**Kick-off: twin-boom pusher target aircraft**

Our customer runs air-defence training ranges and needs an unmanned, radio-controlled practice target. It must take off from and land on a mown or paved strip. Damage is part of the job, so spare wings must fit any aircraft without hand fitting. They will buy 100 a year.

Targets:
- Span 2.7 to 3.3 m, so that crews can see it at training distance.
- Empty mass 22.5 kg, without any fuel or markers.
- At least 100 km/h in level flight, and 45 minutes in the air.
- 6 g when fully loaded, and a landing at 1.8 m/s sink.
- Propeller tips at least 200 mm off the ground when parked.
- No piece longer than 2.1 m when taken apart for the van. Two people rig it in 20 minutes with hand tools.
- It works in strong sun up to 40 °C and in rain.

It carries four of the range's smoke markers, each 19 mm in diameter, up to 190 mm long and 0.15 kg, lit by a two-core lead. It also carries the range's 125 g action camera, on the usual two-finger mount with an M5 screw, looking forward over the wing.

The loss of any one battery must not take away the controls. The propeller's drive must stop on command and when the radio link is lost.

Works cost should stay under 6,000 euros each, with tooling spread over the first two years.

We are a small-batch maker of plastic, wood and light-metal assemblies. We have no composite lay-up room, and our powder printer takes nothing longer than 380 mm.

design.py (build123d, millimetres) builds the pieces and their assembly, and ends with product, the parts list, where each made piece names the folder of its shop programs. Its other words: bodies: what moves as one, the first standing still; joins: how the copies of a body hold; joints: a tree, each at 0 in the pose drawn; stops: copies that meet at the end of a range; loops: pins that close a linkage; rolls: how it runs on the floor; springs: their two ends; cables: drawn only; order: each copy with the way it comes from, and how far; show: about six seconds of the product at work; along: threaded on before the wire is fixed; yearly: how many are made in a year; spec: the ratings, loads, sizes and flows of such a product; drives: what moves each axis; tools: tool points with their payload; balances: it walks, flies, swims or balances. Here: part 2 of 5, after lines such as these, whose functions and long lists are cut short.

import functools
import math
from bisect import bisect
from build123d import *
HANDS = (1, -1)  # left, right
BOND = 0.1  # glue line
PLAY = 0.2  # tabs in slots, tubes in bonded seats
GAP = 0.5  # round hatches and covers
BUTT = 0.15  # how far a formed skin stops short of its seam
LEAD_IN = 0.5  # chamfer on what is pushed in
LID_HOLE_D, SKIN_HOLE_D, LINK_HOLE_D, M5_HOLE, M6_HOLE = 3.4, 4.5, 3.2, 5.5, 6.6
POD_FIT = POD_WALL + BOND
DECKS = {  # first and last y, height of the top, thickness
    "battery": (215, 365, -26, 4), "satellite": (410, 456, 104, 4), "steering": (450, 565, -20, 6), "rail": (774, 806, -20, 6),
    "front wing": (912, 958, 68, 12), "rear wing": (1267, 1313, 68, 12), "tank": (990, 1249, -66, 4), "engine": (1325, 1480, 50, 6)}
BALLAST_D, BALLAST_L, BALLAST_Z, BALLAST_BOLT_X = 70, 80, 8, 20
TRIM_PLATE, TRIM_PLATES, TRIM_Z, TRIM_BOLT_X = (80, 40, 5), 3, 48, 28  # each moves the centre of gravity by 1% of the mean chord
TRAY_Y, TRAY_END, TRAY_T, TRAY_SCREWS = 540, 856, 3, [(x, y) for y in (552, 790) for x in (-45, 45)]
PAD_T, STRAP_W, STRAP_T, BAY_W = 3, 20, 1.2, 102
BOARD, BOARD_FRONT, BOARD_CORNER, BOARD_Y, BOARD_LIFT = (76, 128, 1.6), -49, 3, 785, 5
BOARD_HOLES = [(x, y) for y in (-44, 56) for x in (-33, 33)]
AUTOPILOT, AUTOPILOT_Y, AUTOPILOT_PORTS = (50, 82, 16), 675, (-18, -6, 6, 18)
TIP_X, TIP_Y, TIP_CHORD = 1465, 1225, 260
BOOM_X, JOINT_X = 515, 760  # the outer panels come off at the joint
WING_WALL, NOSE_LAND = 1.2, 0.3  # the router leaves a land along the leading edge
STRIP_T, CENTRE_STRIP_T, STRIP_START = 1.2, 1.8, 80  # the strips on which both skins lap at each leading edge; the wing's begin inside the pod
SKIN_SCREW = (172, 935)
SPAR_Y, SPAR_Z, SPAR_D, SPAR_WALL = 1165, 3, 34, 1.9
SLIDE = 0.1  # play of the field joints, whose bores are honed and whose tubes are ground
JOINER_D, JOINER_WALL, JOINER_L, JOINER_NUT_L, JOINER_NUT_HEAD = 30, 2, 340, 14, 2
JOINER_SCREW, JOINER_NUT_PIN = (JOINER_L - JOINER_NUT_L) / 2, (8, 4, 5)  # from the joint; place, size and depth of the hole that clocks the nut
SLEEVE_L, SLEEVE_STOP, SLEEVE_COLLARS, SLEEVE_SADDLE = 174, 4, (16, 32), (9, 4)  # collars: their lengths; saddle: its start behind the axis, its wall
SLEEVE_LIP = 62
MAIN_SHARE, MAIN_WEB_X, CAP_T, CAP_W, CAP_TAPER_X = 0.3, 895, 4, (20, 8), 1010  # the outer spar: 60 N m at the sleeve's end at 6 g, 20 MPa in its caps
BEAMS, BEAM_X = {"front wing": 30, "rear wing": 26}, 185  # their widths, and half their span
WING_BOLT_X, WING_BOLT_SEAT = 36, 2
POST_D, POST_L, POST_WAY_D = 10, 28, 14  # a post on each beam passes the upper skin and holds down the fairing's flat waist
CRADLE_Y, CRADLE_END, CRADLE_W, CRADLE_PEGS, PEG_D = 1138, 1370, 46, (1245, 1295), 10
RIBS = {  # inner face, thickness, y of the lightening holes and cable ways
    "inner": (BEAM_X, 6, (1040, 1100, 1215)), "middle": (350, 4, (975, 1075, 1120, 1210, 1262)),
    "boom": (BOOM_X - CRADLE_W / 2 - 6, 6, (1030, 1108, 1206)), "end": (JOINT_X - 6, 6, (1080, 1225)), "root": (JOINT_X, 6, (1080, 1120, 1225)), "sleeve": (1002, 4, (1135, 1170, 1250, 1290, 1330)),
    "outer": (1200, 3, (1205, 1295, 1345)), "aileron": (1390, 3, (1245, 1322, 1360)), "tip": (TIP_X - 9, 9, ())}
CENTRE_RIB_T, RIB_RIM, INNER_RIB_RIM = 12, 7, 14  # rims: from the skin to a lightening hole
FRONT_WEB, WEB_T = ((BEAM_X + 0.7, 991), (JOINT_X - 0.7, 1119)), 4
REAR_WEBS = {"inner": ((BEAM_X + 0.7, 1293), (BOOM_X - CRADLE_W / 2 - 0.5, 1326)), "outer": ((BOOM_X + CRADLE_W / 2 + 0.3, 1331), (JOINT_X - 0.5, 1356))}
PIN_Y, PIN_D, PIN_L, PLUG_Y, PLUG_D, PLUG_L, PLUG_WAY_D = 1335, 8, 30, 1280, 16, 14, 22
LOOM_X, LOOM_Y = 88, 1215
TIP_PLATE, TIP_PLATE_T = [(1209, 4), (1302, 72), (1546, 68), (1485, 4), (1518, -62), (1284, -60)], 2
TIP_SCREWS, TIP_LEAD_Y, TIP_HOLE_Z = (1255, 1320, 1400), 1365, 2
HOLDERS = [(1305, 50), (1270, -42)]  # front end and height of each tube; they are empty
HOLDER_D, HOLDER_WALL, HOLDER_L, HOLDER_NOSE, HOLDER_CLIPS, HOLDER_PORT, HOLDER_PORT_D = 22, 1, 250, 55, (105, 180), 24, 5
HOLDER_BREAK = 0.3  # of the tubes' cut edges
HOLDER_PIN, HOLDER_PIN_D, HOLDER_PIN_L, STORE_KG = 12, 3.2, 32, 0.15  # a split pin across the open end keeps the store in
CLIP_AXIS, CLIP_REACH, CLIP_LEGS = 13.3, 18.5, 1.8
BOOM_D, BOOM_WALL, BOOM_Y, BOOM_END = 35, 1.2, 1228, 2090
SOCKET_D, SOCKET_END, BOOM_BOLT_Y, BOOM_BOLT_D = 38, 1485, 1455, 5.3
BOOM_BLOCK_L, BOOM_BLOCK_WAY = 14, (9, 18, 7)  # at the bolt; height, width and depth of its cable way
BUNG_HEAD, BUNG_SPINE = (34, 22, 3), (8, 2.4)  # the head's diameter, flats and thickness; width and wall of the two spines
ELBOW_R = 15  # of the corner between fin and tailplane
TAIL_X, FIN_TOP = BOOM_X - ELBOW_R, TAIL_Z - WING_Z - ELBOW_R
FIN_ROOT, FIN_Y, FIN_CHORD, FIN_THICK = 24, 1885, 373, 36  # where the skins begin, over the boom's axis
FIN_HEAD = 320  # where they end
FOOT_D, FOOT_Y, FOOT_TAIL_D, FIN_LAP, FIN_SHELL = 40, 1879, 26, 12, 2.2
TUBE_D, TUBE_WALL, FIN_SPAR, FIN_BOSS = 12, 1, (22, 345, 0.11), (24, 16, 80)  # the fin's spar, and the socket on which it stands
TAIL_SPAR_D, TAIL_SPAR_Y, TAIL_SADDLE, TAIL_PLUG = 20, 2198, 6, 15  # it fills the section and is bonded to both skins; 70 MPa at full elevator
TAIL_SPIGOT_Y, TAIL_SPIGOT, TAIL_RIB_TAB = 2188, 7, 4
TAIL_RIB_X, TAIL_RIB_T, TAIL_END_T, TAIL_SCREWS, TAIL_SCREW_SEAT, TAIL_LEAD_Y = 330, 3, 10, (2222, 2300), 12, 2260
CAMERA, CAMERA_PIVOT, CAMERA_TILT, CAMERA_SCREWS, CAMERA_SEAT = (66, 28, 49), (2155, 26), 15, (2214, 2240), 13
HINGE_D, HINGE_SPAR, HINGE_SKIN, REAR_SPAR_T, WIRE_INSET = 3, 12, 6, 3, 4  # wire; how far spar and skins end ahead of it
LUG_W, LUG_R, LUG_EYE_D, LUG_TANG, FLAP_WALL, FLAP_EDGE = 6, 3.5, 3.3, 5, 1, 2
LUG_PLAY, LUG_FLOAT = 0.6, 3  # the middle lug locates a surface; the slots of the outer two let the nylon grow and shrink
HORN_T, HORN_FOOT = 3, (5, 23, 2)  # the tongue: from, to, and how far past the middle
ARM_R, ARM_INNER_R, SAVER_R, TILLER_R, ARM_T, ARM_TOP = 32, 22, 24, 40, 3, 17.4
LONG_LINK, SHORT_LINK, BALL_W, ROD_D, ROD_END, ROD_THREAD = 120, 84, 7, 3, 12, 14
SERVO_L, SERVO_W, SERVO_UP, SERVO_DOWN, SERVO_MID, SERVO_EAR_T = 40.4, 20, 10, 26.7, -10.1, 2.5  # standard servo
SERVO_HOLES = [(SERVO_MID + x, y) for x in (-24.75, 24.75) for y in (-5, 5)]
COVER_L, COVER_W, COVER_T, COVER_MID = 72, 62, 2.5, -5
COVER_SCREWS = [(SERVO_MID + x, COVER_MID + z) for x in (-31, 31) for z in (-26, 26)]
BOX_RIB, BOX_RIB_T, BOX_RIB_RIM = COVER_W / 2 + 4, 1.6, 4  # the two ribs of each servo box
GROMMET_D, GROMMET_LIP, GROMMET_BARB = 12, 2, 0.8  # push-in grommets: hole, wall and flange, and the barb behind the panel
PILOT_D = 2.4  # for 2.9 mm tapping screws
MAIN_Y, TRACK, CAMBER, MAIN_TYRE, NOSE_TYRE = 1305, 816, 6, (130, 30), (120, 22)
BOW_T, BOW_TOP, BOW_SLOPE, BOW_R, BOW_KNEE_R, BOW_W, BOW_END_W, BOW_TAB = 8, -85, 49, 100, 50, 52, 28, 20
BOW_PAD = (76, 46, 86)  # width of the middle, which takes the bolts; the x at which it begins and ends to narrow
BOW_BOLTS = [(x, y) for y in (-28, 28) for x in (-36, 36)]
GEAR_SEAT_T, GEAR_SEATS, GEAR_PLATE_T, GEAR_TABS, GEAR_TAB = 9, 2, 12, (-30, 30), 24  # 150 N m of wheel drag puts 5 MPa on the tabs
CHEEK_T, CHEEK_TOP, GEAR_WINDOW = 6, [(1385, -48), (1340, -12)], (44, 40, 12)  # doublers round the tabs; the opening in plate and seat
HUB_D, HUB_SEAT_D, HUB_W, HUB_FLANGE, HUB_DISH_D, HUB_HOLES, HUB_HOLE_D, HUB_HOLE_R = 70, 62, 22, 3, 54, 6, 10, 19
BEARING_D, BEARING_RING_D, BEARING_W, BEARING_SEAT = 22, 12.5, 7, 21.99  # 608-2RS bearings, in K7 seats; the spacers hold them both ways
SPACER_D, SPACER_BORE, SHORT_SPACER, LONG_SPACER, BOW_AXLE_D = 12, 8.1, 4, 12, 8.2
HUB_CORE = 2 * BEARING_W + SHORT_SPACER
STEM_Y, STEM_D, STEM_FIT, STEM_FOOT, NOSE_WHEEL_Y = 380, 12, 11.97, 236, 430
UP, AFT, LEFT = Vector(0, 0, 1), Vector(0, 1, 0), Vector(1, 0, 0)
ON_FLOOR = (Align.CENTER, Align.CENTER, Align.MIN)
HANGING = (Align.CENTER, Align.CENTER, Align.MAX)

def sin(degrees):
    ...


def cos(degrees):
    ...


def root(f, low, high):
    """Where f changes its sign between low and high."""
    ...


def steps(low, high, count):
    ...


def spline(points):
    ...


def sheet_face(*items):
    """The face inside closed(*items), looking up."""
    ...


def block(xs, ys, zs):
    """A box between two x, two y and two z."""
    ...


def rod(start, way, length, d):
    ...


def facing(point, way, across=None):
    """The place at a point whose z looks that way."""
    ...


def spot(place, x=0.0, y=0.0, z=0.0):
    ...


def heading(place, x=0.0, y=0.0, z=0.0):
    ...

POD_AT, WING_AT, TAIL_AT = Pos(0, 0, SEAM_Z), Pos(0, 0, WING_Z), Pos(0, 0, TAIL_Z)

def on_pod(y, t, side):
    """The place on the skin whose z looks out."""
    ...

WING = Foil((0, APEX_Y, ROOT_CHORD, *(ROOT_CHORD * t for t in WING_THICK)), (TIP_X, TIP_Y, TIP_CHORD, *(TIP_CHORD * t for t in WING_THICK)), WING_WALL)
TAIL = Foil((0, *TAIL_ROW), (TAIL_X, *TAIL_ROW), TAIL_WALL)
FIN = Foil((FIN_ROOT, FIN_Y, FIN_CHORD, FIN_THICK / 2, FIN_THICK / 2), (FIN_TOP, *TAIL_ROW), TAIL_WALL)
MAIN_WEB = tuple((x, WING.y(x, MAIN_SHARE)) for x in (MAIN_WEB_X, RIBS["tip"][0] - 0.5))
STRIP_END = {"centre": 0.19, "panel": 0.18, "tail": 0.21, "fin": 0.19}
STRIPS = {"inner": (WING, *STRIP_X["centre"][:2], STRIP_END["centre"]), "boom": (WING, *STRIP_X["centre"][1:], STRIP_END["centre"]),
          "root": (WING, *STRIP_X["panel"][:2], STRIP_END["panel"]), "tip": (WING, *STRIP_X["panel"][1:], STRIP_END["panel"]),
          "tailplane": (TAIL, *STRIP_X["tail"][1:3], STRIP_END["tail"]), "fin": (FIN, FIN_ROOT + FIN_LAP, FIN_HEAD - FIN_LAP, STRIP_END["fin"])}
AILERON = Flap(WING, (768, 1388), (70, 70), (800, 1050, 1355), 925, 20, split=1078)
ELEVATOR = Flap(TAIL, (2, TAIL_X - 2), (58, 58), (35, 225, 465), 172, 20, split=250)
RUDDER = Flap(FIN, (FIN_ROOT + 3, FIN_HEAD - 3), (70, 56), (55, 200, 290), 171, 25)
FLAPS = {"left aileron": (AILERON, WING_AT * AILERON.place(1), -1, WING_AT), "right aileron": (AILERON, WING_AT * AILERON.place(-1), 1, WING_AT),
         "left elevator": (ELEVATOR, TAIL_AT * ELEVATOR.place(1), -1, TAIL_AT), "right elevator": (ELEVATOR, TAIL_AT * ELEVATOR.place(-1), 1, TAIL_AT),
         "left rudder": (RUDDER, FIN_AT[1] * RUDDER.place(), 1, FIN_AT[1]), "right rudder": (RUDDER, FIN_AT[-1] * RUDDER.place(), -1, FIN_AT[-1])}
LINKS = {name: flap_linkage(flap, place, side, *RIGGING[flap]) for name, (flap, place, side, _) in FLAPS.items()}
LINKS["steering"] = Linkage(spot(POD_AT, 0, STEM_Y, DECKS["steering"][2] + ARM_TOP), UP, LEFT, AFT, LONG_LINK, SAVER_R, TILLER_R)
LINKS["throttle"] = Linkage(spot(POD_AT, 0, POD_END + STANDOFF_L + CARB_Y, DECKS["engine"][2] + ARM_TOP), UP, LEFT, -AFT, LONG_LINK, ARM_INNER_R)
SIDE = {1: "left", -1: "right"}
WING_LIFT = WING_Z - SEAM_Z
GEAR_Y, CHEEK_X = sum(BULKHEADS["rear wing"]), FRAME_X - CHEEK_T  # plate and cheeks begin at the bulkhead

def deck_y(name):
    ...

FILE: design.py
def make_gear_seat():
    with BuildPart() as seat:
        with BuildSketch():
            RectangleRounded(2 * CHEEK_X - PLAY, BOW_PAD[0], 4)
            RectangleRounded(*GEAR_WINDOW, mode=Mode.SUBTRACT)
            with Locations(*BOW_BOLTS):
                Circle(M6_HOLE / 2, mode=Mode.SUBTRACT)
        extrude(amount=GEAR_SEAT_T)
    return seat.part


def make_equipment_tray():
    with BuildPart() as tray:
        with BuildSketch():
            with Locations((0, (TRAY_Y + TRAY_END) / 2)):
                RectangleRounded(BAY_W, TRAY_END - TRAY_Y, 6)
            with Locations(*TRAY_SCREWS, *[(x, BOARD_Y + y) for x, y in BOARD_HOLES]):
                Circle(1.7, mode=Mode.SUBTRACT)
            with Locations((0, BOARD_Y + 6)):
                RectangleRounded(44, 84, 10, mode=Mode.SUBTRACT)
            with Locations(*[(hand * 38, AUTOPILOT_Y) for hand in HANDS]):
                SlotOverall(90, 12, rotation=90, mode=Mode.SUBTRACT)
        extrude(amount=TRAY_T)
    return tray.part


def make_ballast():
    """With the trim plates it brings the centre of gravity forward to 30% of the mean chord, and a fifth of the weight onto the nose wheel."""
    with BuildPart() as ballast:
        Cylinder(BALLAST_D / 2, BALLAST_L, align=ON_FLOOR)
        with Locations(*[(hand * BALLAST_BOLT_X, 0) for hand in HANDS]):
            Cylinder(3, 16, align=ON_FLOOR, mode=Mode.SUBTRACT)  # M6
            Cylinder(2.5, 20, align=ON_FLOOR, mode=Mode.SUBTRACT)
    return ballast.part


def make_trim_plate():
    """Under the hatch; as many are fitted as the airframe, the camera and the stores ask."""
    with BuildPart() as plate:
        with BuildSketch():
            RectangleRounded(*TRIM_PLATE[:2], 10)
            with Locations(*[(hand * TRIM_BOLT_X, 0) for hand in HANDS]):
                Circle(M5_HOLE / 2, mode=Mode.SUBTRACT)
        extrude(amount=TRIM_PLATE[2])
    return plate.part


# ================================================================ wing
BOLT_SPOTS = [(hand * WING_BOLT_X, deck_y(name)) for name in BEAMS for hand in HANDS]
BEAM_FOOT = DECKS["front wing"][2] - WING_LIFT


def on_wing(x, y):
    """The place on the upper skin whose z looks out."""
    point = lambda a, b: Vector(a, b, WING.z(a, b, 1))
    return facing(point(x, y), (point(x + 2, y) - point(x - 2, y)).cross(point(x, y + 2) - point(x, y - 2)))


def post_screw(name):
    """The place on the fairing over the middle of a wing beam."""
    return on_pod(deck_y(name), 0, 1)


SKIN_SCREWS = [on_wing(hand * SKIN_SCREW[0], SKIN_SCREW[1]) for hand in HANDS]
POST_SCREWS = [post_screw(name) for name in BEAMS]


def cover_opening(name):
    """The opening for a servo's cover, in the plan of its foil."""
    place = FLAPS[name][3].inverse() * LINKS[name].servo * Pos(SERVO_MID, -SERVO_W / 2 - COVER_T / 2, COVER_MID)
    way = heading(place, x=1)
    with BuildSketch() as opening:
        with Locations((place.position.X, place.position.Y)):
            RectangleRounded(COVER_L + 2 * GAP, COVER_W + 2 * GAP, 5, rotation=math.degrees(math.atan2(way.Y, way.X)))
    return opening.sketch


CENTRE_SPAN = (BUTT - JOINT_X, 0, JOINT_X - BUTT)
OUTER_SPAN = {hand: (hand * (JOINT_X + BUTT), hand * (TIP_X - BUTT)) for hand in HANDS}


def nose_land(*stations):
    return sheet_face(*[(x, WING.y(x, 0) + NOSE_LAND) for x in stations], *[(x, WING.y(x, 0) - 20) for x in stations[::-1]])


def centre_openings(side):
    trail = WING.y(BOOM_X, 1)
    leaves = root(lambda y: abs(WING.z(BOOM_X, y, side, WING_WALL)) - SOCKET_D / 2 - 0.8, SPAR_Y, trail - 20)
    with BuildSketch() as openings:
        add(nose_land(-JOINT_X - 10, 0, JOINT_X + 10))
        with Locations(*[(hand * BOOM_X, trail) for hand in HANDS]):
            Ellipse(SOCKET_D / 2 + GAP, trail - max(leaves, BOOM_Y - 22))  # the boom sockets come out through the skins
        with Locations(*[(hand * BOOM_X, max(leaves, BOOM_Y - 22) + 20) for hand in HANDS]):
            SlotOverall(40, 8.4, rotation=90)
        with Locations(*BOLT_SPOTS):
            Circle(7 if side > 0 else 10 + GAP)
        if side > 0:
            with Locations(*[(0, deck_y(name)) for name in BEAMS]):
                Circle(POST_WAY_D / 2)
        if side < 0:
            with Locations(*[(hand * LOOM_X, LOOM_Y) for hand in HANDS]):
                Circle(9)
            with Locations(*[(hand * (JOINT_X - JOINER_SCREW), SPAR_Y) for hand in HANDS]):
                Circle(6)
    return openings.sketch


def make_centre_skin(side):
    with BuildPart() as skin:
        add(WING.skin(side, *CENTRE_SPAN))
        extrude(centre_openings(side), amount=60, both=True, mode=Mode.SUBTRACT)
        if side > 0:
            with Locations(*SKIN_SCREWS):
                Cylinder(SKIN_HOLE_D / 2, 8, mode=Mode.SUBTRACT)
    return skin.part


def outer_openings(hand, side):
    first, last = sum(RIBS["root"][:2]), RIBS["aileron"][0]
    with BuildSketch() as openings:
        add(sheet_face(*[(hand * x, AILERON.y(x, ahead)) for x, ahead in ((first, HINGE_SKIN), (last, HINGE_SKIN), (last, -85), (first, -85))]))
        fillet(openings.vertices(), 3.2)
        add(nose_land(hand * (JOINT_X - 10), hand * (TIP_X + 10)))
        if side < 0:
            add(cover_opening(f"{SIDE[hand]} aileron"))
            with Locations((hand * (JOINT_X + JOINER_SCREW), SPAR_Y)):
                Circle(6)
    return openings.sketch


def make_outer_skin(hand, side):
    with BuildPart() as skin:
        add(WING.skin(side, *OUTER_SPAN[hand]))
        extrude(outer_openings(hand, side), amount=60, both=True, mode=Mode.SUBTRACT)
    return skin.part


def make_wing_beam(name):
    """A channel between the skins; its two feet stand on the pod's wing plate, and the wing bolts pass through them."""
    y, half = deck_y(name), BEAMS[name] / 2
    bolts = [(hand * WING_BOLT_X, y) for hand in HANDS]
    screws = SKIN_SCREWS if name == "front wing" else []
    with BuildPart() as hollow:
        add(WING.body(-BEAM_X - 2, 0, BEAM_X + 2, depth=WING_WALL + 3, end=0.95))
        add(block((3 - BEAM_X, BEAM_X - 3), (y - half + 3, y + half + 1), (-60, 60)), mode=Mode.INTERSECT)
        with Locations(*bolts):
            Cylinder(11, 120, mode=Mode.SUBTRACT)
        Box(CENTRE_RIB_T + 2, 3000, 120, mode=Mode.SUBTRACT)
        for place in screws:
            with Locations(place):
                Cylinder(6, 24, mode=Mode.SUBTRACT)
    with BuildPart() as beam:
        add(WING.room(-BEAM_X - 1, 0, BEAM_X + 1))
        add(block((-BEAM_X, BEAM_X), (y - half, y + half), (-60, 60)), mode=Mode.INTERSECT)
        add(hollow.part, mode=Mode.SUBTRACT)
        with Locations(*[(x, y, BEAM_FOOT) for x, y in bolts]):
            Cylinder(10, -BEAM_FOOT, align=ON_FLOOR)
            Cylinder(3.3, 100, align=ON_FLOOR, mode=Mode.SUBTRACT)
        with Locations(*[(x, y, WING_BOLT_SEAT) for x, y in bolts]):
            Cylinder(6.5, 60, align=ON_FLOOR, mode=Mode.SUBTRACT)
        for place in screws:
            with Locations(place):
                Cylinder(2.5, 30, mode=Mode.SUBTRACT)  # for the M4 inserts
        with Locations(Pos(0, 0, -WING_LIFT) * post_screw(name) * Pos(0, 0, -POD_FIT)):
            Cylinder(POST_D / 2, POST_L, align=HANGING)
            Cylinder(2, 8, align=HANGING, mode=Mode.SUBTRACT)  # for an M3 insert
    return beam.part


def rib_at(x, t, hand):
    return facing((x if hand > 0 else -x - t, 0, 0), LEFT, AFT)


def crossing(line, x):
    """Where a web crosses the station x: its y, the length along it, and the cosine and tangent of its sweep."""
    (x0, y0), (x1, y1) = line
    slope = (y1 - y0) / (x1 - x0)
    return y0 + slope * (x - x0), math.hypot(1, slope) * (x - x0), 1 / math.hypot(1, slope), slope


# Webs and ribs halve into each other, which sets the station and the incidence of each rib
WEB_RIBS = {FRONT_WEB: ("inner", "middle", "boom", "end"), REAR_WEBS["inner"]: ("inner", "middle", "boom"), REAR_WEBS["outer"]: ("end",),
            MAIN_WEB: ("sleeve", "outer", "aileron")}
CAP_X, CAP_GAP = (sum(RIBS["root"][:2]) + 0.3, RIBS["tip"][0] - 0.3), 0.15  # the gap takes the skin's curve


def cap_point(x, side, depth=0.0):
    """A point over or under the outer spar's line, depth inside the outer face of its cap."""
    y = WING.y(x, MAIN_SHARE)
    return Vector(x, y, WING.z(x, y, side, WING_WALL + BOND) - side * (CAP_GAP + depth))


def cap_width(x):
    """Along y."""
    return CAP_W[0] + (CAP_W[1] - CAP_W[0]) * max(x - CAP_TAPER_X, 0) / (CAP_X[1] - CAP_TAPER_X)


def cap_at(hand, side):
    a, b = (Vector(hand * p.X, p.Y, p.Z) for p in (cap_point(x, side, CAP_T / 2) for x in CAP_X))
    along = (b - a).normalized()
    return facing(a, along.cross(UP.cross(along)) * hand, along) * Pos(0, 0, -CAP_T / 2)


def make_spar_cap():
    """The grain runs along it. Spruce for carbon."""
    edge = lambda way: [spot(cap_at(1, 1).inverse(), *cap_point(x, 1) + AFT * (way * cap_width(x) / 2)) for x in (CAP_X[0], CAP_TAPER_X, CAP_X[1])]
    with BuildPart() as cap:
        extrude(sheet_face(*[(p.X, p.Y) for p in edge(-1) + edge(1)[::-1]]), amount=CAP_T)
    return cap.part


def make_nose_strip(name, hand=1):
    foil, first, last, end = STRIPS[name]
    with BuildPart() as strip:
        add(foil.nose_strip(first + BOND, last - BOND, end, CENTRE_STRIP_T if name in ("inner", "boom") else STRIP_T))
        if hand < 0:
            mirror(about=Plane.YZ, mode=Mode.REPLACE)
    return strip.part


def make_rib(name):
    x, t, holes = RIBS[name]
    middle = lambda y: WING.middle(x + t, y)
    with BuildPart() as rib:
        with BuildSketch():
            add(WING.rib(x + t))
            for y in holes:
                with Locations((y, middle(y)[0])):
                    Circle(round(middle(y)[1] - (INNER_RIB_RIM if name == "inner" else RIB_RIM)), mode=Mode.SUBTRACT)
            if x <= JOINT_X:
                with Locations((SPAR_Y, SPAR_Z)):
                    Circle((SPAR_D + PLAY) / 2, mode=Mode.SUBTRACT)
            if name not in ("end", "root", "tip"):  # the nose strips run past
                with Locations((WING.point(x + t, STRIP_END["centre" if x < JOINT_X else "panel"], 1, WING_WALL + CENTRE_STRIP_T).Y + GAP, 0)):
                    Rectangle(50, 60, align=(Align.MAX, Align.CENTER), mode=Mode.SUBTRACT)
            if name in WEB_RIBS[MAIN_WEB]:
                for side in (1, -1):
                    cap = cap_point(x + t / 2, side, CAP_T + BOND)
                    with Locations((cap.Y, cap.Z + side * 5)):
                        Rectangle(cap_width(x) + t * crossing(MAIN_WEB, x)[3] + PLAY, 10, mode=Mode.SUBTRACT)
            if name == "boom":
                with Locations(*[(y, TIP_HOLE_Z) for y in CRADLE_PEGS]):
                    Circle((PEG_D + PLAY) / 2, mode=Mode.SUBTRACT)
            for line in (line for line, names in WEB_RIBS.items() if name in names):
                y, _, cosine, slope = crossing(line, x + t / 2)
                with Locations((y, SPAR_Z + 25)):
                    Rectangle(WEB_T / cosine + t * slope + PLAY, 50, mode=Mode.SUBTRACT)
            if name in ("sleeve", "outer"):  # they end at the aileron's spar
                with Locations((AILERON.y(x, HINGE_SPAR + REAR_SPAR_T) + 100, 0)):
                    Rectangle(200, 60, mode=Mode.SUBTRACT)
            if name in ("end", "root"):
                for y, d in ((PIN_Y, PIN_D), (PLUG_Y, PLUG_D if name == "end" else PLUG_WAY_D)):
                    with Locations((y, TIP_HOLE_Z)):
                        Circle((d + PLAY) / 2, mode=Mode.SUBTRACT)
            if name == "tip":
                with Locations(*[(y, TIP_HOLE_Z) for y in TIP_SCREWS]):
                    Circle(2.75, mode=Mode.SUBTRACT)  # M4 tee nuts
                with Locations((TIP_LEAD_Y, TIP_HOLE_Z)):
                    Circle(GROMMET_D / 2 + GROMMET_LIP, mode=Mode.SUBTRACT)
        extrude(amount=t)
    return rib.part


def make_centre_rib():
    first, last = (deck_y(name) + way * BEAMS[name] / 2 for name, way in zip(BEAMS, (1, -1)))
    with BuildPart() as rib:
        with BuildSketch():
            add(WING.rib(CENTRE_RIB_T / 2))
            with Locations(((first + last) / 2, 0)):
                Rectangle(last - first, 100, mode=Mode.INTERSECT)
            with Locations((SPAR_Y, SPAR_Z)):
                Circle((SPAR_D + PLAY) / 2, mode=Mode.SUBTRACT)
            with Locations((1050, SPAR_Z)):
                SlotOverall(120, 30, mode=Mode.SUBTRACT)
        extrude(amount=CENTRE_RIB_T)
    return rib.part


def web_at(line, t, hand=1):
    a, b = (Vector(hand * x, y) for x, y in line)
    along = (b - a).normalized()
    return facing(a - along.cross(UP) * (t / 2), along.cross(UP), along)


def web_face(foil, line, t, cap=0.0):
    """A web that stands between the skins, or between caps that thick, along a line of the plan."""
    def edge(side):
        for x in steps(line[0][0], line[1][0], 6):
            y, length, cosine, _ = crossing(line, x)
            yield length, min((foil.z(x, y + way * t / 2 / cosine, side, foil.wall + BOND) for way in (1, -1)), key=abs) - side * cap

    return sheet_face(spline(edge(-1)), spline([*edge(1)][::-1]))


def make_web(line):
    with BuildPart() as web:
        with BuildSketch():
            add(web_face(WING, line, WEB_T, CAP_GAP + CAP_T + BOND if line is MAIN_WEB else 0))
            for x, t, _ in (RIBS[name] for name in WEB_RIBS[line]):
                _, length, cosine, slope = crossing(line, x + t / 2)
                with Locations((length, SPAR_Z - 25)):
                    Rectangle(t / cosine + WEB_T * slope + PLAY, 50, mode=Mode.SUBTRACT)
        extrude(amount=WEB_T)
    return web.part


REAR_SPARS = {AILERON: AILERON.spar_line(sum(RIBS["root"][:2]) + PLAY, RIBS["aileron"][0] - PLAY),
              ELEVATOR: ELEVATOR.spar_line(-TAIL_X, TAIL_X), RUDDER: RUDDER.spar_line(FIN_ROOT + 0.8, FIN_HEAD - 0.8)}


def make_rear_spar(flap):
    """The spar that carries a control surface's hinge lugs."""
    line = REAR_SPARS[flap]
    stations = [hand * x for x in flap.lugs for hand in HANDS if hand * x > line[0][0]]
    lugs = [Vector(x, flap.y(x), flap.ends[0].Z) for x in stations]
    with BuildPart() as spar:
        with BuildSketch():
            add(web_face(flap.foil, line, REAR_SPAR_T))
            with Locations(*[((lug - Vector(line[0])).dot(flap.way), lug.Z) for lug in lugs]):
                Rectangle(LUG_W + PLAY, LUG_TANG + PLAY, mode=Mode.SUBTRACT)
            if flap is ELEVATOR:
                with Locations(*[(TAIL_X + hand * (TAIL_RIB_X + TAIL_RIB_T / 2), 0) for hand in HANDS]):
                    Rectangle(TAIL_RIB_T + PLAY, TAIL_RIB_TAB + PLAY, mode=Mode.SUBTRACT)
        extrude(amount=REAR_SPAR_T)
    return spar.part


def tube(d, wall, length, holes=(), hole_d=0, through=False, lead_in=0):
    """A tube along z from 0. Its cross holes pass the wall on +x, or both walls."""
    with BuildPart() as piece:
        with BuildSketch():
            Circle(d / 2)
            Circle(d / 2 - wall, mode=Mode.SUBTRACT)
        extrude(amount=length)
        if lead_in:
            chamfer(piece.edges().filter_by(GeomType.CIRCLE).group_by(SortBy.RADIUS)[-1], lead_in)
        for z in holes:
            with Locations(facing((0, 0, z), LEFT)):
                Cylinder(hole_d / 2, 2 * d, align=Align.CENTER if through else ON_FLOOR, mode=Mode.SUBTRACT)
    return piece.part


def spar_at(x, hand):
    """A place on the spar's axis: z outboard, x down."""
    return WING_AT * facing((hand * x, SPAR_Y, SPAR_Z), LEFT * hand, -UP)


def make_spar_tube():
    return tube(SPAR_D, SPAR_WALL, 2 * JOINT_X, (JOINER_SCREW, 2 * JOINT_X - JOINER_SCREW), M5_HOLE)


def make_joiner_sleeve():
    with BuildPart() as sleeve:
        add(tube(SPAR_D, (SPAR_D - JOINER_D) / 2, SLEEVE_L, (JOINER_SCREW,), M5_HOLE))
        add(turned((0, 0), (JOINER_D / 2 + LEAD_IN, 0), (JOINER_D / 2 - LEAD_IN, 2 * LEAD_IN), (0, 2 * LEAD_IN)), mode=Mode.SUBTRACT)
    return sleeve.part


def make_sleeve_block(hand):
    """It fills the spar between its caps, and is bonded to the sleeve from end to end; the web laps into its outer end."""
    first, last = sum(RIBS["root"][:2]), JOINT_X + SLEEVE_L + SLEEVE_STOP
    start, wall = SLEEVE_SADDLE
    front, back, inner, outer = SPAR_Y - SPAR_D / 2 - wall, SPAR_Y + SPAR_D / 2 + wall, first + SLEEVE_COLLARS[0], last - SLEEVE_COLLARS[1]
    line = lambda x, aft: (x, WING.y(x, MAIN_SHARE) + aft)
    behind = WEB_T / 2 + wall
    with BuildPart() as filler:
        with BuildSketch():
            add(sheet_face((first, front), (inner, front), (inner, SPAR_Y + start), (outer, SPAR_Y + start), (outer, front), (last, front), line(last, behind),
                           (root(lambda x: line(x, behind)[1] - back, first, last), back), (first, back)))
        extrude(amount=40, both=True)
        add(WING.room(first - 1, last + 1), mode=Mode.INTERSECT)
        for side in (1, -1):
            for start, aft in ((-20, CAP_W[0] / 2), (SLEEVE_LIP, CAP_W[0])):  # the caps' grooves, whose rear lips end before they grow thin
                add(cap_at(1, side) * Pos(0, 0, CAP_T / 2) * block((start, 250), (-CAP_W[0] / 2, aft), (-side * (CAP_T / 2 + BOND), side * 10)), mode=Mode.SUBTRACT)
        add(web_at(MAIN_WEB, WEB_T) * block((-GAP, 100), (-40, 40), (-BOND, WEB_T + BOND)), mode=Mode.SUBTRACT)
        add(rod((JOINT_X, SPAR_Y, SPAR_Z), LEFT, SLEEVE_L, SPAR_D + PLAY), mode=Mode.SUBTRACT)
        add(rod((JOINT_X, SPAR_Y, SPAR_Z), LEFT, 2 * SLEEVE_L, JOINER_D - 4), mode=Mode.SUBTRACT)
        add(rod((JOINT_X + JOINER_SCREW, SPAR_Y, 0), -UP, 40, 11), mode=Mode.SUBTRACT)  # for the screw's head
        if hand < 0:
            mirror(about=Plane.YZ, mode=Mode.REPLACE)
    return filler.part


def make_wing_joiner():
    """Bonded into the spar tube; the panel slides on it."""
    return tube(JOINER_D - SLIDE, JOINER_WALL - SLIDE / 2, JOINER_L, [JOINER_L / 2 + way * JOINER_SCREW for way in (-1, 1)], M5_HOLE, lead_in=LEAD_IN)


JOINER_NUT_D, JOINER_NUT_HEAD_D = JOINER_D - 2 * JOINER_WALL - PLAY, JOINER_D - 2


def make_joiner_nut():
    """Bonded into each end of the joiner, whose wall is too thin for a thread. Its head stops on z = 0."""
    off, d, depth = JOINER_NUT_PIN
    with BuildPart() as nut:
        Cylinder(JOINER_NUT_D / 2, JOINER_NUT_L, align=ON_FLOOR)
        Cylinder(JOINER_NUT_HEAD_D / 2, JOINER_NUT_HEAD, align=HANGING)
        ends = nut.edges().filter_by(GeomType.CIRCLE).sort_by(Axis.Z)
        chamfer([ends[0], ends[-1]], LEAD_IN)
        with Locations(facing((0, 0, JOINER_NUT_L / 2), LEFT)):
            Cylinder(2.5, JOINER_D, mode=Mode.SUBTRACT)  # M5
        add(rod((0, off, -JOINER_NUT_HEAD), UP, depth, d), mode=Mode.SUBTRACT)
    return nut.part


def make_boom_cradle(hand):
    """It ties the boom's socket to the spar and the skins; two pegs clock it on the boom rib."""
    x, half = hand * BOOM_X, CRADLE_W / 2
    with BuildPart() as cradle:
        add(WING.room(x - half, x + half))
        add(block((x - CRADLE_W, x + CRADLE_W), (CRADLE_Y, CRADLE_END), (-60, 60)), mode=Mode.INTERSECT)
        with BuildSketch(Plane.YZ.offset(x)):
            with Locations((SPAR_Y, SPAR_Z)):
                Circle((SPAR_D + PLAY) / 2)
            with Locations((BOOM_Y - 24, 3)):
                RectangleRounded(36, 34, 6)  # cable chamber
        extrude(amount=CRADLE_W, both=True, mode=Mode.SUBTRACT)
        add(rod((x, BOOM_Y, 0), AFT, 200, SOCKET_D + PLAY), mode=Mode.SUBTRACT)
        add(block((x - 10, x + 10), (BOOM_Y + 25, CRADLE_END), (0, 60)), mode=Mode.SUBTRACT)  # where the socket breaks out
        with BuildSketch(Plane.XZ.offset(-BOOM_Y - 1)):  # the tail loom's connector passes into the chamber
            with Locations((x, 0)):
                RectangleRounded(BUNG_HEAD[0] + 1, BUNG_HEAD[1] + 2, 4)
        extrude(amount=13, mode=Mode.SUBTRACT)
        for y in CRADLE_PEGS:
            add(facing((x - hand * half, y, TIP_HOLE_Z), -LEFT * hand) * Pos(0, 0, -1) * make_pin(PEG_D, 6))
    return cradle.part


def boom_at(hand, y=BOOM_Y):
    return WING_AT * facing((hand * BOOM_X, y, 0), AFT, LEFT)


SOCKET_L, BOOM_L, BOOM_BOLT_Z = SOCKET_END - BOOM_Y, BOOM_END - BOOM_Y, BOOM_BOLT_Y - BOOM_Y
BOOM_SEAT_L = SOCKET_L + 3


def make_boom_socket():
    with BuildPart() as socket:
        add(tube(SOCKET_D, (SOCKET_D - BOOM_D) / 2, SOCKET_L, (BOOM_BOLT_Z,), BOOM_BOLT_D, True))
        add(turned((0, SOCKET_L), (BOOM_D / 2 + LEAD_IN, SOCKET_L), (BOOM_D / 2 - LEAD_IN, SOCKET_L - 2 * LEAD_IN), (0, SOCKET_L - 2 * LEAD_IN)), mode=Mode.SUBTRACT)
    return socket.part


def make_boom():
    with BuildPart() as boom:
        add(tube(BOOM_D, BOOM_WALL, BOOM_L, (BOOM_BOLT_Z,), BOOM_BOLT_D, True, LEAD_IN))
        add(make_ring(BOOM_D - SLIDE, BOOM_D + 2, BOOM_SEAT_L), mode=Mode.SUBTRACT)  # ground for its socket
    return boom.part

def make_boom_bung():
    """Its head stops on the boom's end, and is clocked by two flats. Two spines carry the block through which the cross bolt clamps; the leads pass over the bolt."""
    r, (head_d, flats, head), (up, width, depth) = (BOOM_D - PLAY) / 2 - BOOM_WALL, BUNG_HEAD, BOOM_BLOCK_WAY
    with BuildPart() as bung:
        Cylinder(r, BOOM_BOLT_Z + BOOM_BLOCK_L / 2, align=ON_FLOOR)
        chamfer(bung.edges().sort_by(Axis.Z)[-1], 0.8)
        with BuildSketch(Plane.XY.offset(PLUG_L - head)):
            Rectangle(2 * BOOM_D, 2 * BOOM_D)
            with GridLocations(2 * (r - BUNG_SPINE[1] + BOOM_D / 4), 0, 2, 1):
                Rectangle(BOOM_D / 2, BUNG_SPINE[0], mode=Mode.SUBTRACT)
        extrude(amount=BOOM_BOLT_Z - BOOM_BLOCK_L / 2 - PLUG_L + head, mode=Mode.SUBTRACT)
        with BuildSketch():
            Circle(head_d / 2)
            Rectangle(head_d + 2, flats, mode=Mode.INTERSECT)
        extrude(amount=-head)
        Cylinder((PLUG_D + PLAY) / 2, 2 * PLUG_L, mode=Mode.SUBTRACT)
        with BuildSketch(Plane.XY.offset(BOOM_BOLT_Z)):
            with Locations((0, -up)):
                SlotOverall(width, depth)
        extrude(amount=BOOM_BLOCK_L, both=True, mode=Mode.SUBTRACT)
        with Locations(facing((0, 0, BOOM_BOLT_Z), LEFT)):
            Cylinder(M5_HOLE / 2, BOOM_D, mode=Mode.SUBTRACT)
    return bung.part


# ---------------------------------------------------------------- wingtips
def tip_at(hand, y, z, out=0.0):
    """A place on the tip plate's outer face, whose z looks outboard."""
    return WING_AT * facing((hand * (TIP_X + TIP_PLATE_T + out), y, z), LEFT * hand, UP)


def holder_at(hand, y, z):
    """z aft along a holder, x toward the wing."""
    return facing(tip_at(hand, y, z, CLIP_AXIS).position, AFT, UP * -math.copysign(1, z))


CLIP_SCREWS = [(y + along, z - math.copysign(CLIP_REACH, z)) for y, z in HOLDERS for along in HOLDER_CLIPS]
CLIPS = [facing(tip_at(hand, y + along, z).position, LEFT * hand, UP * -math.copysign(1, z)) for hand in HANDS for y, z in HOLDERS for along in HOLDER_CLIPS]


def make_tip_plate():
    with BuildPart() as plate:
        with BuildSketch() as outline:
            add(sheet_face(*TIP_PLATE))
            fillet(outline.vertices(), 6)
            for d, spots in ((4.5, [(y, TIP_HOLE_Z) for y in TIP_SCREWS]), (5.5, CLIP_SCREWS), (GROMMET_D, [(TIP_LEAD_Y, TIP_HOLE_Z)])):
                with Locations(*spots):
                    Circle(d / 2, mode=Mode.SUBTRACT)
        extrude(amount=TIP_PLATE_T)
    return plate.part


def make_holder_tube():
    with BuildPart() as holder:
        add(tube(HOLDER_D, HOLDER_WALL, HOLDER_L, (HOLDER_PORT,), HOLDER_PORT_D, lead_in=HOLDER_BREAK))
        with Locations(facing((0, 0, HOLDER_L - HOLDER_PIN), LEFT)):
            Cylinder(HOLDER_PIN_D / 2, 2 * HOLDER_D, mode=Mode.SUBTRACT)
    return holder.part


NOSE_D, NOSE_PLUG, NOSE_BORE, NOSE_TIP_D, NOSE_SHOULDER = HOLDER_D + 2, (HOLDER_D - 2 * HOLDER_WALL - BOND, 15), (14, 40), 6, 25
NOSE_ARC = ((HOLDER_NOSE - NOSE_SHOULDER) ** 2 + ((NOSE_D - NOSE_TIP_D) / 2) ** 2) / (NOSE_D - NOSE_TIP_D)


def make_holder_nose():
    r, (plug_d, plug_l) = NOSE_D / 2, NOSE_PLUG
    with BuildPart() as nose:
        with BuildSketch(Plane.XZ):
            with BuildLine():
                Polyline((NOSE_TIP_D / 2, -HOLDER_NOSE), (0, -HOLDER_NOSE), (0, plug_l), (plug_d / 2 - 0.5, plug_l), (plug_d / 2, plug_l - 0.5),
                         (plug_d / 2, 0), (r, 0), (r, -NOSE_SHOULDER))
                RadiusArc((r, -NOSE_SHOULDER), (NOSE_TIP_D / 2, -HOLDER_NOSE), NOSE_ARC)
            make_face()
        revolve(axis=Axis.Z)
        with Locations((0, 0, plug_l)):
            Cylinder(NOSE_BORE[0] / 2, NOSE_BORE[1], align=HANGING, mode=Mode.SUBTRACT)
    return nose.part


def make_holder_pin():
    """A split pin, drawn before its legs are bent; its eye lies on z = 0."""
    with BuildPart() as pin:
        add(rod((-1.5, 0, 2), LEFT, 3, 5.8))
        add(rod((-2, 0, 2.2), LEFT, 4, 2.8), mode=Mode.SUBTRACT)
        split(bisect_by=Plane.XY)
        Cylinder(1.4, HOLDER_PIN_L, align=HANGING)
    return pin.part


# ================================================================ tail
def fin_openings(hand, side):
    span = (FIN_ROOT - 20, FIN_HEAD + 20)
    with BuildSketch() as openings:
        add(sheet_face(*[(x, RUDDER.y(x, HINGE_SKIN)) for x in span], *[(x, RUDDER.y(x, -90)) for x in span[::-1]]))
        if side == hand:
            add(cover_opening(f"{SIDE[hand]} rudder"))
    return openings.sketch


def make_fin_skin(hand, side):
    """The inner skin (side = hand) has the servo's opening."""
    with BuildPart() as skin:
        add(FIN.skin(side, FIN_ROOT, FIN_HEAD))
        extrude(fin_openings(hand, side), amount=40, both=True, mode=Mode.SUBTRACT)
    return skin.part


FIN_SPAR_ENDS = [Vector(x, FIN.y(x, FIN_SPAR[2])) for x in FIN_SPAR[:2]]
FIN_SPAR_WAY = (FIN_SPAR_ENDS[1] - FIN_SPAR_ENDS[0]).normalized()
FIN_SPAR_AT, FIN_SPAR_L = facing(FIN_SPAR_ENDS[0] + FIN_SPAR_WAY * 4, FIN_SPAR_WAY), round((FIN_SPAR_ENDS[1] - FIN_SPAR_ENDS[0]).length - 4)


def make_fin_spar():
    return tube(TUBE_D, TUBE_WALL, FIN_SPAR_L)


def fin_ahead(ahead):
    """All that lies that far ahead of the rudder's hinge."""
    return RUDDER.place() * block((-500, -ahead), (-50, 50), (-400, 500))


def fin_lip(first, last):
    """The lip of foot or head, on which the skins are bonded."""
    return FIN.room(first, last) & fin_ahead(HINGE_SPAR + REAR_SPAR_T + BOND)


def make_fin_foot():
    """A sleeve on the boom's end with the root of the fin; x is up."""
    end, lip = FIN.y(FIN_ROOT, 1), FIN_ROOT + FIN_LAP
    root_face, wall = Face(FIN.outline(FIN_ROOT)), (FOOT_D - BOOM_D - PLAY) / 2
    with BuildPart() as hollow:
        add(FIN.body(FIN_ROOT - 6, lip + 1, depth=FIN_SHELL + 0.4, end=0.85))
        add(rod((0, FOOT_Y, 0), AFT, 400, FOOT_D + 0.4), mode=Mode.SUBTRACT)
        add(block((0, 60), (0, FIN_SPAR_ENDS[0].Y + 26), (-30, 30)), mode=Mode.SUBTRACT)  # solid round the spar
    with BuildPart() as foot:
        with BuildSketch():
            Polygon((0, FOOT_Y), (FOOT_D / 2 - 1, FOOT_Y), (FOOT_D / 2, FOOT_Y + 3), (FOOT_D / 2, BOOM_END + 50), (FOOT_TAIL_D / 2, end - 5),
                    (FOOT_TAIL_D / 2 - 4, end), (0, end), align=None)
        revolve(axis=Axis.Y)
        extrude(root_face, amount=FIN_ROOT - 6, dir=-LEFT)
        add(fin_lip(FIN_ROOT - 1, lip))
        add(hollow.part, mode=Mode.SUBTRACT)
        with BuildSketch():
            r = (BOOM_D + PLAY) / 2
            Polygon((0, FOOT_Y), (r + 0.6, FOOT_Y), (r, FOOT_Y + 0.6), (r, BOOM_END), (r - 1, BOOM_END), (r - 1, BOOM_END + 50),
                    (FOOT_TAIL_D / 2 - wall, end - 8), (3, end - 3), (3, end), (0, end), align=None)  # the boom's seat, and a drain
        revolve(axis=Axis.Y, mode=Mode.SUBTRACT)
        add(block((0, FIN_ROOT), (BOOM_END + 4, BOOM_END + 44), (-6, 6)), mode=Mode.SUBTRACT)  # cable way
        with Locations(FIN_SPAR_AT * Pos(0, 0, 4)):
            Cone(FIN_BOSS[0] / 2, FIN_BOSS[1] / 2, FIN_BOSS[2] - 4, align=ON_FLOOR)
        with Locations(FIN_SPAR_AT):
            Cylinder((TUBE_D + PLAY) / 2, 2 * FIN_BOSS[2], align=ON_FLOOR, mode=Mode.SUBTRACT)
    return foot.part


def make_fin_head(hand):
    """The corner between fin and tailplane; x is up."""
    elbow, top = Axis((FIN_TOP, 0, hand * ELBOW_R), (0, -hand, 0)), FIN_TOP + ELBOW_R
    inside = dict(depth=FIN_SHELL, end=0.84)
    with BuildPart() as hollow:
        add(FIN.body(FIN_HEAD - FIN_LAP - 1, FIN_TOP, **inside))
        revolve(Face(FIN.outline(FIN_TOP, **inside)), elbow, 72)
        add(block((0, 400), (0, FIN_SPAR_ENDS[1].Y + 17), (-30, 30)), mode=Mode.SUBTRACT)  # solid round the spar and the spigot
        with Locations(*[(top, y) for y in TAIL_SCREWS]):
            Cylinder(6.5, 60, mode=Mode.SUBTRACT)
    with BuildPart() as head:
        add(FIN.body(FIN_HEAD, FIN_TOP))
        revolve(Face(FIN.outline(FIN_TOP)), elbow, 90)
        add(fin_lip(FIN_HEAD - FIN_LAP, FIN_HEAD + 1))
        add(hollow.part, mode=Mode.SUBTRACT)
        with Locations(FIN_SPAR_AT):
            Cylinder((TUBE_D + PLAY) / 2, FIN_SPAR_L, align=ON_FLOOR, mode=Mode.SUBTRACT)
        for y, d, depth in ((TAIL_SPIGOT_Y, TUBE_D + PLAY, TAIL_SPIGOT + 0.5), (TAIL_LEAD_Y, 12, 11), *[(y, 4.5, 40) for y in TAIL_SCREWS]):
            add(rod((top, y, hand * ELBOW_R), UP * -hand, depth, d), mode=Mode.SUBTRACT)
        for y in TAIL_SCREWS:
            add(rod((top, y, hand * (ELBOW_R - TAIL_SCREW_SEAT)), UP * -hand, 20, 8), mode=Mode.SUBTRACT)
    return head.part


TAIL_SPAR_FACE = ELEVATOR.y(0, HINGE_SPAR + REAR_SPAR_T)


def tail_openings(side):
    with BuildSketch() as openings:
        with Locations(*[(0, y) for y in CAMERA_SCREWS]):
            Circle(4 + GAP)
        with Locations((0, ELEVATOR.y(0, HINGE_SKIN) + 45)):
            Rectangle(2 * TAIL_X + 60, 90)  # for the elevator
        if side < 0:
            add([cover_opening(f"{name} elevator") for name in SIDE.values()])
    return openings.sketch


def make_tailplane_skin(side):
    with BuildPart() as skin:
        add(TAIL.skin(side, -TAIL_X, TAIL_X))
        extrude(tail_openings(side), amount=30, both=True, mode=Mode.SUBTRACT)
    return skin.part


TAIL_SPAR_X = TAIL_X - TAIL_END_T


def make_tailplane_spar():
    return tube(TAIL_SPAR_D, TUBE_WALL, 2 * TAIL_SPAR_X)


def tail_rib_sketch(holes, saddle=True):
    """saddle: it begins on the back of the spar."""
    with BuildSketch() as sketch:
        add(TAIL.rib(0))
        with Locations((TAIL_SPAR_FACE + 50, 0)):
            Rectangle(100, 40, mode=Mode.SUBTRACT)
        if saddle:
            with Locations((TAIL_SPAR_Y + TAIL_SADDLE - 50, 0)):
                Rectangle(100, 40, mode=Mode.SUBTRACT)
        for y, d in [(TAIL_SPAR_Y, TAIL_SPAR_D + PLAY)] * saddle + holes:
            with Locations((y, 0)):
                Circle(d / 2, mode=Mode.SUBTRACT)
    return sketch.sketch


def make_tailplane_rib():
    with BuildPart() as rib:
        with BuildSketch():
            add(tail_rib_sketch([(TAIL_LEAD_Y + y, 12) for y in (-32, 0, 36)]))
            with Locations((TAIL_SPAR_FACE, 0)):
                Rectangle(2 * REAR_SPAR_T, TAIL_RIB_TAB)
        extrude(amount=TAIL_RIB_T)
    return rib.part


def make_tailplane_end():
    """z = 0 meets the fin's head, in which its spigot lies; its plug is bonded into the spar."""
    plug_d = TAIL_SPAR_D - 2 * TUBE_WALL - PLAY
    with BuildPart() as rib:
        extrude(tail_rib_sketch([*[(y, 5) for y in TAIL_SCREWS], *[(TAIL_LEAD_Y + y, 14) for y in (-19, 0, 19)]], False), amount=TAIL_END_T)  # M4 inserts
        add(Pos(TAIL_SPIGOT_Y, 0, -TAIL_SPIGOT) * make_pin(TUBE_D, TAIL_SPIGOT + 2))
        add(Pos(TAIL_SPAR_Y, 0, TAIL_END_T - 2) * make_pin(plug_d, TAIL_PLUG + 2))
        add(rod((TAIL_SPAR_Y, 0, TAIL_END_T), UP, TAIL_PLUG, plug_d - 6), mode=Mode.SUBTRACT)
    return rib.part


def make_camera_block():
    """The tailplane's middle rib, with two posts through the skins."""
    with BuildPart() as rib:
        extrude(tail_rib_sketch([(TAIL_LEAD_Y + y, 12) for y in (0, 20, 40)]), amount=5, both=True)
        with Locations(*[facing((y, 0, 0), AFT) for y in CAMERA_SCREWS]):
            Cylinder(4, 2 * CAMERA_SEAT)
            Cylinder(1.7, 2 * CAMERA_SEAT, mode=Mode.SUBTRACT)
    return rib.part


PRONG_T, PRONG_R, FOOT_T = 3, 7.5, 8  # two-finger action camera mount, M5
CAMERA_AT = TAIL_AT * Pos(0, *CAMERA_PIVOT) * Rot(CAMERA_TILT, 0, 0)


def make_camera_foot():
    (y, z), (first, last), width = CAMERA_PIVOT, CAMERA_SCREWS, 5 * PRONG_T
    with BuildPart() as foot:
        with BuildSketch(Plane.YZ):
            with Locations((y, z)):
                Circle(PRONG_R)
            Polygon((y - 3, z - 6.5), (y + 12, CAMERA_SEAT), (last + 6, CAMERA_SEAT), (last + 6, CAMERA_SEAT + FOOT_T),
                    (first - 5, CAMERA_SEAT + FOOT_T), (y + 30, CAMERA_SEAT + FOOT_T + 2), (y + 3, z + 6.5), align=None)
            with Locations((y, z)):
                Circle(2.65, mode=Mode.SUBTRACT)
        extrude(amount=width / 2, both=True)
        with Locations(*[(hand * PRONG_T, y, z) for hand in HANDS]):
            Box(PRONG_T + BOND, 24, 40, mode=Mode.SUBTRACT)
        with Locations(*[(0, y, CAMERA_SEAT) for y in CAMERA_SCREWS]):
            Cylinder(1.7, 20, mode=Mode.SUBTRACT)
    return foot.part


# ================================================================ control surfaces
def flap_piece(flap, first, last, side=0, spigot=False, socket=False):
    """A hollow length of a control surface. side: the flank of the horn's pocket; spigot and socket join two lengths."""
    lugs = [(0, 0, flap.along(x)) for x in flap.lugs if first < x < last]
    horn, (front, back, past) = flap.along(flap.horn), HORN_FOOT
    with BuildPart() as hollow:
        add(flap.wedge(first + (-1 if socket else 1.5), last - (4 if spigot else 1.5), FLAP_WALL))
        if spigot:
            add(flap.wedge(last - 5, last + 13, 2 * FLAP_WALL + BOND))
        with Locations(*lugs):
            Box(16, 40, LUG_W + 10, mode=Mode.SUBTRACT)
            with Locations((-12, 0, 0)):
                Box(10, 40, LUG_W + 10, mode=Mode.SUBTRACT)
        if side:
            add(block((front - 2, back + 3), (-20, 20), (horn - 4, horn + 4)), mode=Mode.SUBTRACT)
    with BuildPart() as piece:
        add(flap.wedge(first, last))
        if spigot:
            add(flap.wedge(last - 1, last + 12, FLAP_WALL + BOND))
        add(hollow.part, mode=Mode.SUBTRACT)
        for x in (x for x in flap.lugs if first < x < last):
            with Locations((LUG_R + 0.7 - 10, 0, flap.along(x))):
                Box(20, 40, LUG_W + (LUG_PLAY if x == flap.lugs[1] else LUG_FLOAT), mode=Mode.SUBTRACT)
        Cylinder((HINGE_D + 0.3) / 2, 3 * flap.length, mode=Mode.SUBTRACT)
        for x in (x for x in (first, last) if x in flap.span):  # drains
            with Locations((14, 0, flap.along(x) - 14 * flap.aft.X / flap.way.X)):
                Cylinder(2.5, 12, mode=Mode.SUBTRACT)
        if side:
            add(block((front - BOND, back + BOND), (-side * past, side * 20), (horn - HORN_T / 2 - BOND, horn + HORN_T / 2 + BOND)), mode=Mode.SUBTRACT)
    return piece.part


def make_inner_flap(flap, side):
    return flap_piece(flap, flap.span[0], flap.split, side, spigot=True)


def make_outer_flap(flap):
    return flap_piece(flap, flap.split, flap.span[1], socket=True)


def make_rudder(side):
    return flap_piece(RUDDER, *RUDDER.span, side)


def wire_length(flap):
    return round(flap.length) - 2 * WIRE_INSET


def make_hinge_wire(flap):
    with BuildPart() as wire:
        Cylinder(HINGE_D / 2, wire_length(flap), align=ON_FLOOR)
    return wire.part


def make_hinge_lug():
    with BuildPart() as lug:
        with BuildSketch():
            Circle(LUG_R)
            with Locations((-(HINGE_SPAR + REAR_SPAR_T) / 2, 0)):
                Rectangle(HINGE_SPAR + REAR_SPAR_T, LUG_TANG)
            with Locations((0.75 - HINGE_SPAR, 0)):
                Rectangle(1.5, 2 * LUG_TANG)
            Circle(LUG_EYE_D / 2, mode=Mode.SUBTRACT)
        extrude(amount=LUG_W / 2, both=True)
    return lug.part


def make_control_horn():
    front, back, past = HORN_FOOT
    with BuildPart() as horn:
        with BuildSketch():
            Polygon((front, -past), (back, -past), (back, 8), (3.9, ARM_R + 3), (-4.5, ARM_R - 2), (front, 11), align=None)
            with Locations((0, ARM_R)):
                Circle(5)
                Circle(LINK_HOLE_D / 2, mode=Mode.SUBTRACT)
        extrude(amount=HORN_T)
    return horn.part


def horn_at(flap, place, side):
    return place * facing((0, 0, flap.along(flap.horn) - side * HORN_T / 2), UP * side, LEFT)


def make_pushrod(length):
    with BuildPart() as pushrod:
        Cylinder(ROD_D / 2, length - 2 * ROD_END, align=ON_FLOOR)  # M3 at both ends
    return pushrod.part


def cover_plane(y):
    """A plane along the servo's flank, whose z looks out of the skin."""
    return Plane((0, y, 0), x_dir=LEFT, z_dir=-AFT)


def make_servo_cover():
    """The servo lies on it, screwed to two posts; it is drawn in the servo's coordinates."""
    seat = -SERVO_W / 2
    with BuildPart() as cover:
        with BuildSketch(cover_plane(seat)):
            with Locations((SERVO_MID, COVER_MID)):
                RectangleRounded(COVER_L, COVER_W, 4.5)
            with Locations((0, ARM_TOP - ARM_T / 2)):
                SlotOverall(28, ARM_T + 2, mode=Mode.SUBTRACT)
            with Locations(*COVER_SCREWS):
                Circle(1.6, mode=Mode.SUBTRACT)
        extrude(amount=COVER_T)
        with Locations(*[(x, -0.5, -4.5) for x, _ in SERVO_HOLES[::2]]):
            Box(8, SERVO_W - 1, 9)
        with Locations(*SERVO_HOLES):
            Cylinder(PILOT_D / 2, 9, align=HANGING, mode=Mode.SUBTRACT)
    return cover.part


BOX_WAYS = {AILERON: (27, -4, -38, -73), ELEVATOR: (-30, -6, 18, 38), RUDDER: (58, 28, -2, -32, -62, -92)}  # holes in a box's ribs, along the servo
BOX_FLANGES = {AILERON: -1, ELEVATOR: 5.5, RUDDER: 7}  # how far the front one reaches aft; the aileron's box has none


def box_way(name, x, way):
    """The middle of a hole in one of a servo box's ribs, in its foil's coordinates, and the hole's radius."""
    flap, _, _, foil_at = FLAPS[name]
    point = spot(foil_at.inverse() * LINKS[name].servo, x, 0, COVER_MID + way * BOX_RIB)
    z, half = flap.foil.middle(point.X, point.Y)
    return Vector(point.X, point.Y, z), min(math.floor(half - flap.foil.wall - BOX_RIB_RIM), 10)


def make_servo_box(name):
    """A frame behind the opening in one skin, between two ribs that are bonded to both skins and run from spar to spar; it is drawn in the servo's coordinates."""
    flap, _, _, foil_at = FLAPS[name]
    seat, from_foil = -SERVO_W / 2, LINKS[name].servo.inverse() * foil_at
    x = spot(from_foil.inverse()).X
    ends = x - 130, x + 130
    front = {AILERON: lambda x: WING.y(x, MAIN_SHARE) + CAP_W[0] / 2 + GAP, ELEVATOR: lambda x: TAIL_SPAR_Y + TAIL_SADDLE, RUDDER: lambda x: FIN.y(x, FIN_SPAR[2]) + 3}[flap]
    tubes = {ELEVATOR: rod((-TAIL_X, TAIL_SPAR_Y, 0), LEFT, 2 * TAIL_X, TAIL_SPAR_D + PLAY), RUDDER: rod(FIN_SPAR_AT.position, FIN_SPAR_WAY, FIN_SPAR_L, TUBE_D + PLAY)}

    def bay(behind=0.0, ahead=0.0):
        plan = sheet_face(*[(x, front(x) + behind) for x in ends], *[(x, flap.y(x, HINGE_SPAR + REAR_SPAR_T + BOND + ahead)) for x in ends[::-1]])
        return from_foil * Pos(0, 0, -50) * Solid.extrude(plan, UP * 100)

    with BuildPart() as box:
        with Locations((0, 0, COVER_MID)):  # flanges against the spars tie the ribs' ends
            Box(260, 80, 2 * BOX_RIB)
        add(bay(BOX_FLANGES[flap], BOX_RIB_T), mode=Mode.SUBTRACT)
        with BuildSketch(cover_plane(seat + 3)):
            with Locations((SERVO_MID, COVER_MID)):
                RectangleRounded(COVER_L + 12, COVER_W + 12, 9)
        extrude(amount=12)
        for way in (1, -1):
            with BuildSketch(Plane.XY.offset(COVER_MID + way * BOX_RIB)):
                Rectangle(260, 80)
                for centre, r in (box_way(name, at, way) for at in BOX_WAYS[flap]):
                    with Locations(tuple(spot(from_foil, *centre))[:2]):
                        Circle(r, mode=Mode.SUBTRACT)
            extrude(amount=BOX_RIB_T / 2, both=True)
        add(bay(), mode=Mode.INTERSECT)
        add(from_foil * flap.foil.room(*ends), mode=Mode.INTERSECT)
        if flap in tubes:
            add(from_foil * tubes[flap], mode=Mode.SUBTRACT)
        with BuildSketch(cover_plane(seat)):
            with Locations((SERVO_MID, COVER_MID)):
                RectangleRounded(COVER_L + 2 * GAP, COVER_W + 2 * GAP, 5)
        extrude(amount=10, mode=Mode.SUBTRACT)
        with BuildSketch(cover_plane(seat)):
            with Locations((SERVO_MID, COVER_MID)):
                RectangleRounded(COVER_L, COVER_W, 4.5)
        extrude(amount=-3)
        with BuildSketch(cover_plane(seat)):
            with Locations(*COVER_SCREWS):
                Circle(3.5)
        extrude(amount=-9)
        with BuildSketch(cover_plane(seat)):
            with Locations((SERVO_MID, COVER_MID)):
                Rectangle(COVER_L - 18, COVER_W - 6)
                Rectangle(COVER_L - 12, COVER_W - 18)
            with Locations(*COVER_SCREWS):
                Circle(PILOT_D / 2)
        extrude(amount=-12, mode=Mode.SUBTRACT)
    return box.part


# ================================================================ landing gear
MAIN_Z = (MAIN_TYRE[0] - MAIN_TYRE[1]) / 2 * cos(CAMBER) + MAIN_TYRE[1] / 2
NOSE_Z = NOSE_TYRE[0] / 2
# Each wheel's z looks toward the head of its axle
WHEELS = {"left wheel": facing((TRACK / 2, MAIN_Y, MAIN_Z), (cos(CAMBER), 0, -sin(CAMBER)), AFT),
          "right wheel": facing((-TRACK / 2, MAIN_Y, MAIN_Z), (-cos(CAMBER), 0, -sin(CAMBER)), AFT),
          "nose wheel": facing((0, NOSE_WHEEL_Y, NOSE_Z), LEFT, AFT)}
MAIN_WHEELS, NOSE_WHEEL = list(WHEELS.values())[:2], WHEELS["nose wheel"]
BOW_AT = POD_AT * Pos(0, MAIN_Y, BOW_TOP)
BOW_FACE = -HUB_CORE / 2 - LONG_SPACER  # of the bow's tab, along a main axle
BOW_KNEE = 90 + CAMBER - BOW_SLOPE


def bow_runs():
    """The lengths of the flat middle (half) and of the slope, which bring the tab to the axle."""
    axle = spot(BOW_AT.inverse() * MAIN_WHEELS[0], z=BOW_FACE)
    big, small = BOW_R + BOW_T, BOW_KNEE_R + BOW_T
    drop = big * (1 - cos(BOW_SLOPE)) + small * (cos(BOW_SLOPE) + sin(CAMBER)) + BOW_TAB * cos(CAMBER)
    slope = (-axle.Z - drop) / sin(BOW_SLOPE)
    out = big * sin(BOW_SLOPE) + slope * cos(BOW_SLOPE) + small * (cos(CAMBER) - sin(BOW_SLOPE)) - BOW_TAB * sin(CAMBER)
    return axle.X - out, slope


def bow_pad():
    width, first, last = BOW_PAD
    half = [(-last, BOW_W / 2), (-first, width / 2), (first, width / 2), (last, BOW_W / 2)]
    return sheet_face(*half, *[(x, -y) for x, y in half[::-1]])


def make_main_gear_bow():
    flat, slope = bow_runs()
    with BuildPart() as bow:
        with BuildSketch(Plane.XZ):
            with BuildLine():
                for depth in (0, BOW_T):
                    middle = Line((0, -depth), (flat, -depth))
                    shoulder = JernArc(middle @ 1, middle % 1, BOW_R + BOW_T - depth, -BOW_SLOPE)
                    leg = PolarLine(shoulder @ 1, slope, -BOW_SLOPE)
                    knee = JernArc(leg @ 1, leg % 1, BOW_KNEE_R + BOW_T - depth, -BOW_KNEE)
                    tab = PolarLine(knee @ 1, BOW_TAB + BOW_END_W / 2, -90 - CAMBER)
                PolarLine(tab @ 1, BOW_T, -CAMBER)
                Line((0, 0), (0, -BOW_T))
            make_face()
        extrude(amount=BOW_W / 2, both=True)
        start = leg @ 0
        along_leg = Plane((start.X, 0, start.Y), x_dir=(cos(BOW_SLOPE), 0, -sin(BOW_SLOPE)), z_dir=(sin(BOW_SLOPE), 0, cos(BOW_SLOPE)))
        with BuildSketch(along_leg):
            for way in (1, -1):
                add(sheet_face((0, way * BOW_W / 2), (slope, way * BOW_END_W / 2), (2 * slope, way * BOW_END_W / 2), (2 * slope, way * BOW_W), (0, way * BOW_W)))
        extrude(amount=80, both=True, mode=Mode.SUBTRACT)
        with BuildSketch(Plane(BOW_AT.inverse() * MAIN_WHEELS[0]).offset(BOW_FACE)):  # its y is up the tab
            with Locations((0, -BOW_END_W / 2)):
                Rectangle(BOW_W, BOW_END_W)
            Circle(BOW_END_W / 2, mode=Mode.SUBTRACT)
            Circle(BOW_AXLE_D / 2)
        extrude(amount=2 * BOW_T, both=True, mode=Mode.SUBTRACT)
        mirror(about=Plane.YZ)
        extrude(bow_pad(), amount=BOW_T, dir=-UP)
        with Locations(*BOW_BOLTS):
            Hole(M6_HOLE / 2)
    return bow.part


HUB_SHOULDER_D = BEARING_D - 3


def make_wheel_hub():
    with BuildPart() as hub:
        with BuildSketch(Plane.XZ):
            half = [(HUB_SHOULDER_D / 2, SHORT_SPACER / 2), (BEARING_SEAT / 2, SHORT_SPACER / 2), (BEARING_SEAT / 2, HUB_CORE / 2 - 0.4), (BEARING_SEAT / 2 + 0.4, HUB_CORE / 2),
                    (HUB_DISH_D / 2, HUB_CORE / 2), (HUB_DISH_D / 2 + 2, HUB_W / 2), (HUB_D / 2 - 0.5, HUB_W / 2), (HUB_D / 2, HUB_W / 2 - 0.5),
                    (HUB_D / 2, HUB_W / 2 - HUB_FLANGE), (HUB_SEAT_D / 2, HUB_W / 2 - HUB_FLANGE)]
            add(sheet_face(*half, *[(r, -z) for r, z in half[::-1]]))
        revolve(axis=Axis.Z)
        with PolarLocations(HUB_HOLE_R, HUB_HOLES):
            Cylinder(HUB_HOLE_D / 2, HUB_W, mode=Mode.SUBTRACT)
    return hub.part
